**Ruthenium sputtering target disc: product brief**

**Who and why**
- Laboratories and pilot lines coat wafers with thin ruthenium films in small magnetron sputter guns.
- They need a consumable disc that an operator can change by hand. Spent discs come back for refining.

**Volume and maker**
- 200 a year, in small lots.
- The maker is a special-metals firm with melting, rolling, powder, machining, finishing, bonding and coating departments, plus outside laboratories and toolmakers.

**Must fit the gun** (heights from the face the disc rests on)
- Seat for 50.8 mm targets, bore 51.0 to 51.8 mm.
- Clamp ring with a 35° coned underside, falling outwards. Its 48.8 mm bore edge must come to rest at 1.5 ±0.05 mm. It presses with 2,000 N.
- Earthed shield at 10.2 mm. The gap to the disc below it must be 1.5 to 3 mm.
- Magnets that work through 6.35 ±0.1 mm of metal at most. Their erosion ring reaches 36 mm diameter and must start on flat metal.
- Water-cooled plate under a thermal foil. It needs a contact face flat within 0.05 mm and takes 15.5 W/cm² at most, averaged over that face.

**Targets**
- 300 W DC, without arcing.
- At least 4.5 mm of erosion depth, with 1 mm of metal left at retirement.
- At most 175 g of ruthenium per disc.
- Ruthenium 99.95% pure, at least 98% dense, grains under 15 µm.
- Sputtering face Ra 0.8 µm or finer.

**Environment**
- Base pressure 1e-6 mbar, then argon plasma.
- Bake at 150 °C; disc at 20 to 200 °C in use.
- Nothing but ruthenium may be sputtered towards the wafer.

---

**What the gun asks of the disc**

The gun fixes most of the outside. The disc has to drop into a 51.0 mm bore at the tightest, take 2,000 N from a coned ring near its edge, and pass 300 W through its back. Ruthenium is brittle, so the clamp force should go through it in compression, not bending.

Two height limits conflict. The shield at 10.2 mm wants metal 1.5 to 3 mm below it, so the top of the disc must stand between 7.2 and 8.7 mm. The magnets work through no more than 6.35 mm. That conflict decides the layout.

**A high rim around a lower floor**

A plain flat disc fails at either height. At 6.35 mm thick it leaves 10.2 − 6.35 = 3.85 mm under the shield, above the 3 mm limit. At 7.2 mm it just satisfies the shield but is too thick for the magnets.

So the disc gets a rim at 8.2 mm and a recessed floor at 6.35 mm. The shield gap is 2.0 mm and the recess is 1.85 mm deep. I take all the thickness the magnets allow, because it sets life: 6.35 − 1 = 5.35 mm can be eroded. A 3.18 mm floor would give only 2.18 mm, against 4.5 mm asked.

The recess floor is 40.8 mm in diameter. A 0.5 mm blend at its edge leaves about 40.4 mm flat, enough for the 36 mm erosion ring. The recess wall widens to 44.8 mm at the rim, a slope of about 43° to the floor.

**Solid metal or a bonded plate**

The usual alternative is a thinner ruthenium disc soldered to a copper backing plate. It conducts heat well and uses less ruthenium. But indium solder melts at 157 °C, and this disc may run at 200 °C. Copper would also have to be separated before refining.

A solid disc avoids both problems. Its own temperature drop is small. The flat back is 50.2 mm across inside its chamfer, or 19.8 cm², so 300 W gives 15.2 W/cm² on average. Through 6.35 mm of ruthenium at about 117 W/m·K, that is roughly 8 K.

**A lip that matches the ring**

The outside diameter is 50.8 ±0.05 mm. At its largest it has 0.15 mm of play in the tightest seat. Heating from 20 to 200 °C adds 50.8 × 6.4e-6 × 180 = 0.06 mm, so it stays free.

The ring must land on a lip below the rim. A square step would meet the coned ring only at its outer corner, a line contact on brittle metal. I give the lip the ring's own 35° cone. The ring's bore edge is 1.0 mm inside the disc's edge and must sit 1.5 mm up, so the outer edge of the lip is 1.5 − 1.0 × tan 35° = 0.8 mm high. Running the cone down to a knife edge instead would need a disc of about 53 mm, which does not enter the seat.

The ring bears on the lip between 48.8 and 50.8 mm diameter. That band has a projected area of 156 mm², so the pressure is 2,000 / 156 = 13 MPa. About 70% of the band has the back face directly under it. The outer 0.3 mm lies over the back chamfer and carries about 610 N. In shear through 1.0 mm of lip height, that is about 4 MPa. Averaged over the back, the clamp puts 1 MPa on the foil.

**Side wall and edges**

The side wall is 48.2 mm in diameter, 0.3 mm per side inside the ring's bore. The 0.5 mm root radius between wall and lip uses 0.21 mm of that, so the bore edge lands on the cone and not on the blend. The margin is 0.09 mm, and the general tolerance of ±0.2 mm on the radius can use it up. The drawing needs a closer limit on this radius before release, and the root is gauged with the lip. A 0.8 mm root would use 0.34 mm and foul the bore edge.

Both rim edges are rounded to 0.3 mm, because sharp edges at cathode voltage start arcs. About 1.3 mm of flat rim remains between them. The back edge has a 0.3 mm chamfer so that lapping does not chip it.

**Pressing and finishing ruthenium**

Ruthenium melts at 2,334 °C, and a casting would have coarse grains. Vacuum hot-pressing of powder, without binder, suits the grain limit and lots this small. I specify 99.95% ruthenium, at least 12.25 g/cm³, grains of 10 µm at most, and no more than 100 ppm each of oxygen, carbon and chlorine.

A plain pressed cylinder of 51.6 × 9 mm would weigh 18.8 cm³ × 12.37 = 233 g, and 78 g of it would have to be ground away. A shaped punch forms the recess and a shoulder in the die forms the lip, which cuts the removal to an estimated 27 g. The shape allows this: the recess opens upwards, the lip is widest at the back, and nothing is undercut.

The finishing sequence is:

1. Grind the back, holding the disc by its straight side wall.
2. Spark-erode the skin off the floor.
3. Diamond-grind rim, lip, side wall and recess wall in one holding on a vacuum chuck, so that they share an axis.
4. Polish the floor to Ra 0.2 µm, through the spark-melted layer.
5. Lap the back to Ra 0.4 µm after the polish, so that no later holding marks the contact face.
6. Wash ultrasonically and dry under vacuum.

The program's material entry is tungsten carbide, standing in for ruthenium: it is the nearest shop grade that is also pressed from powder and ground. Every disc sold is ruthenium.

**Fitting it in the gun**

The product is one piece, with no bought parts. The operator lays a new foil on the plate, then the disc with its recess outwards. The coned ring goes over the side wall and its screws are tightened crosswise. The shield follows, and its gap is checked before pumping down. The disc seals no water.

**Check against the brief**

- **Seat:** met. At least 0.15 mm of play cold and 0.09 mm at 200 °C. In the loosest seat the disc can lie 0.5 mm off centre, more than the 0.3 mm between side wall and ring, so the operator must centre it as the ring goes on.
- **Clamp ring height:** met on a centred disc whose root blend clears the ring, 1.50 mm within 0.049 mm. The general tolerance alone would miss it: ±0.05 mm on the lip edge and about ±0.02 mm from the outside diameter make ±0.07 mm. So the drawing limits the cone itself, to 0.04 mm either side of its true surface over the back. On the 35° slope that is 0.04 / cos 35° = 0.049 mm in height. The lip must be gauged on each disc, after the back is lapped. Each 0.1 mm off centre lifts the ring by 0.1 × tan 35° = 0.07 mm on one side, so the height also depends on the two cones centring the disc as the screws tighten. The cone's 0.049 mm leaves almost nothing of the ±0.05 mm for that, so its limit must be tightened to make room for the lift from whatever offset remains. That offset is to be tested in the gun.
- **Clamp load:** 13 MPa on the lip, mostly in direct compression. To be tested on pressed ruthenium. Not shown for a worn disc: whatever load the foil carries inside the lip bends the disc, and the erosion trench, with 1 mm left, is its weakest section. The stress there has to be worked out before release, and the test repeated on a disc worn that far.
- **Shield gap:** met, 2.0 mm, or 1.9 to 2.1 mm with the height tolerance.
- **Metal over the magnets:** met, 6.35 mm, held within 0.1 mm.
- **Flat floor:** met, 40.4 mm against 36 mm.
- **Erosion depth:** met, 5.35 mm, or 5.25 mm on the thinnest disc.
- **Contact face:** met at the limit. It is specified within 0.025 mm either side of its plane, which uses the whole 0.05 mm.
- **Heat into the plate:** met as an average, 15.2 against 15.5 W/cm². The margin is only 2%, and the flux under the erosion ring is higher than the average.
- **Disc temperature:** to be tested. It depends on the foil. The ring presses at the edge, so contact at the centre is the least certain.
- **Ruthenium per disc:** met, 12.54 cm³ × 12.37 = 155 g.
- **Purity, density and grain:** specified at or inside the limits (12.25 / 12.37 = 99% dense); to be tested on each lot.
- **Sputtering face:** met, specified at Ra 0.2 µm.
- **Arcing:** to be tested at 300 W.
- **Vacuum and bake:** no blind holes, joints or coatings to trap gas. Base pressure is to be tested.
- **Only ruthenium sputtered:** the disc itself is bare ruthenium throughout. Stray sputtering of the gun's ring is to be tested.

The main trade-off is the lip. It suits this coned ring exactly, and a flat ring made for plain discs will not hold it. Erosion also cuts a ring-shaped trench, so much of the metal is still there at retirement and goes back for refining.

design.py (build123d, millimetres) builds the pieces and their assembly, and ends with product, the parts list, where each made piece names the folder of its shop programs. Its other words: bodies: what moves as one, the first standing still; order: each copy with the way it comes from, and how far; part_of: the larger machine; yearly: how many are made in a year; spec: the ratings, loads, sizes and flows of such a product; tolerances: datums, sizes and fits that matter, by piece.

FILE: design.py
"""Ruthenium sputtering target: one solid disc with a recessed face, for a gun that clamps it by its lip."""
from math import radians, tan

from build123d import *


METAL = {"name": "ruthenium", "least_percent": 99.95, "least_g_cm3": 12.25, "most_grain_um": 10,
         "most_ppm": {"O": 100, "C": 100, "Cl": 100}}  # hot-pressed, no binder; certified for each lot
MATERIAL = "tungsten carbide"

SEAT_D = 50.8  # diameter of the standard target 50.8: lies in a gun seat of 51.0 to 51.8
THICKNESS = 6.35  # metal to sputter, solid from the floor to a flat back
HEIGHT = 8.2  # back to rim
WALL_D = 48.2  # passes through the clamp ring
MOUTH_D = 44.8  # recess, at the rim
FLOOR_D = 40.8  # recess, at the floor
LIP_ANGLE = 35  # cone under the clamp ring, to the back
LIP_LAND = 0.8  # straight edge of the lip, which locates in the gun seat
RIM_R = 0.3  # both rim edges, rounded against arcing
FLOOR_R = 0.5  # blend of floor and recess wall
ROOT_R = 0.5  # blend of side wall and lip
BACK_CHAMFER = 0.3  # keeps the lapped edge from chipping

# The gun's own clamp ring is coned like the lip; a flat ring for plain discs does not take this target
RING_BORE = 48.8  # clears the side wall and its root blend
RING_FORCE = 2000  # newtons: 13 MPa on the lip, 1 MPa on the foil over the cooled plate
SHIELD_GAP = 2  # dark space over the rim

DEPTH = HEIGHT - THICKNESS
LIP_SLOPE = tan(radians(LIP_ANGLE))
ROOT_Z = LIP_LAND + (SEAT_D - WALL_D) / 2 * LIP_SLOPE
RING_Z = LIP_LAND + (SEAT_D - RING_BORE) / 2 * LIP_SLOPE
ON_LAND = [SEAT_D / 2, 0, (BACK_CHAMFER + LIP_LAND) / 2]
ON_CONE = [RING_BORE / 2, 0, RING_Z]


def circles_at(part, z):
    return part.edges().filter_by(GeomType.CIRCLE).filter_by_position(Axis.Z, z - 0.01, z + 0.01)


def make_target():
    with BuildPart() as target:
        # Body and clamping lip
        with BuildSketch(Plane.XZ):
            Polygon((0, 0), (SEAT_D / 2, 0), (SEAT_D / 2, LIP_LAND), (WALL_D / 2, ROOT_Z),
                    (WALL_D / 2, HEIGHT), (0, HEIGHT), align=None)
        revolve(axis=Axis.Z)
        # Recess: its floor is the sputtering face
        with Locations((0, 0, HEIGHT - DEPTH / 2)):
            Cone(FLOOR_D / 2, MOUTH_D / 2, DEPTH, mode=Mode.SUBTRACT)
        fillet(circles_at(target, HEIGHT), RIM_R)
        fillet(circles_at(target, THICKNESS), FLOOR_R)
        fillet(circles_at(target, ROOT_Z), ROOT_R)
        chamfer(circles_at(target, 0), BACK_CHAMFER)
    return target.part


if __name__ == "__main__":
    assembly = Compound(children=[
        Location((0, 0, 0)) * make_target(),  # Target-1
    ])

product = {
    "name": "Ruthenium sputtering target",
    "yearly": 200,
    "part_of": "magnetron sputter gun",
    "pieces": {"Target": {"folder": "target", "material": MATERIAL, "finish": "polished steel"}},
    "bodies": {"target": ["Target-1"]},
    "order": [{"put": ["Target-1"]}],
    "tolerances": {"Target": {
        "general": "ISO 2768-fH",
        "datums": [[0, 0, 0], ON_LAND],  # A: the back, B: the edge of the lip
        "features": [{"at": [0, 0, 0], "place": 0.025, "ra": 0.4},
                     {"at": ON_LAND, "size": [-0.05, 0.05]},
                     {"at": ON_CONE, "place": 0.04},  # on the slope: 0.049 in the ring's resting height
                     {"at": [WALL_D / 2, 0, HEIGHT / 2], "size": [-0.05, 0.05], "position": 0.1, "ra": 0.8},
                     {"at": [0, 0, THICKNESS], "place": 0.1, "ra": 0.2}]}},
    "spec": {
        "size": [SEAT_D, SEAT_D, HEIGHT],
        "metal": METAL, "grams": 155,  # in ruthenium
        "mates": [
            ["Target-1", f"target {SEAT_D}"],  # the seat diameter only; clamp and shield are the next two
            ["Target-1", f"coned clamp ring in place of the standard flat one: {LIP_ANGLE} degrees, "
                         f"bore {RING_BORE} at {RING_Z:.1f} +-0.05 over the plate", [0, 0, RING_Z], [0, 0, 1]],
            ["Target-1", f"dark-space shield, set {HEIGHT + SHIELD_GAP} over the plate", [0, 0, HEIGHT], [0, 0, 1]]],
        "loads": [{"on": "Target-1", "newtons": RING_FORCE, "way": [0, 0, -1], "at": ON_CONE}],
        "vacuum": ["Target-1"], "mbar": 1e-6, "bake_c": 150,  # base pressure; it sputters in 0.005 mbar of argon
        "meets": ["Ar plasma"], "range_c": [20, 200], "watts": 300,  # DC, clamped on a cooled plate
        "celsius": [5, 200],  # storage included
    },
}
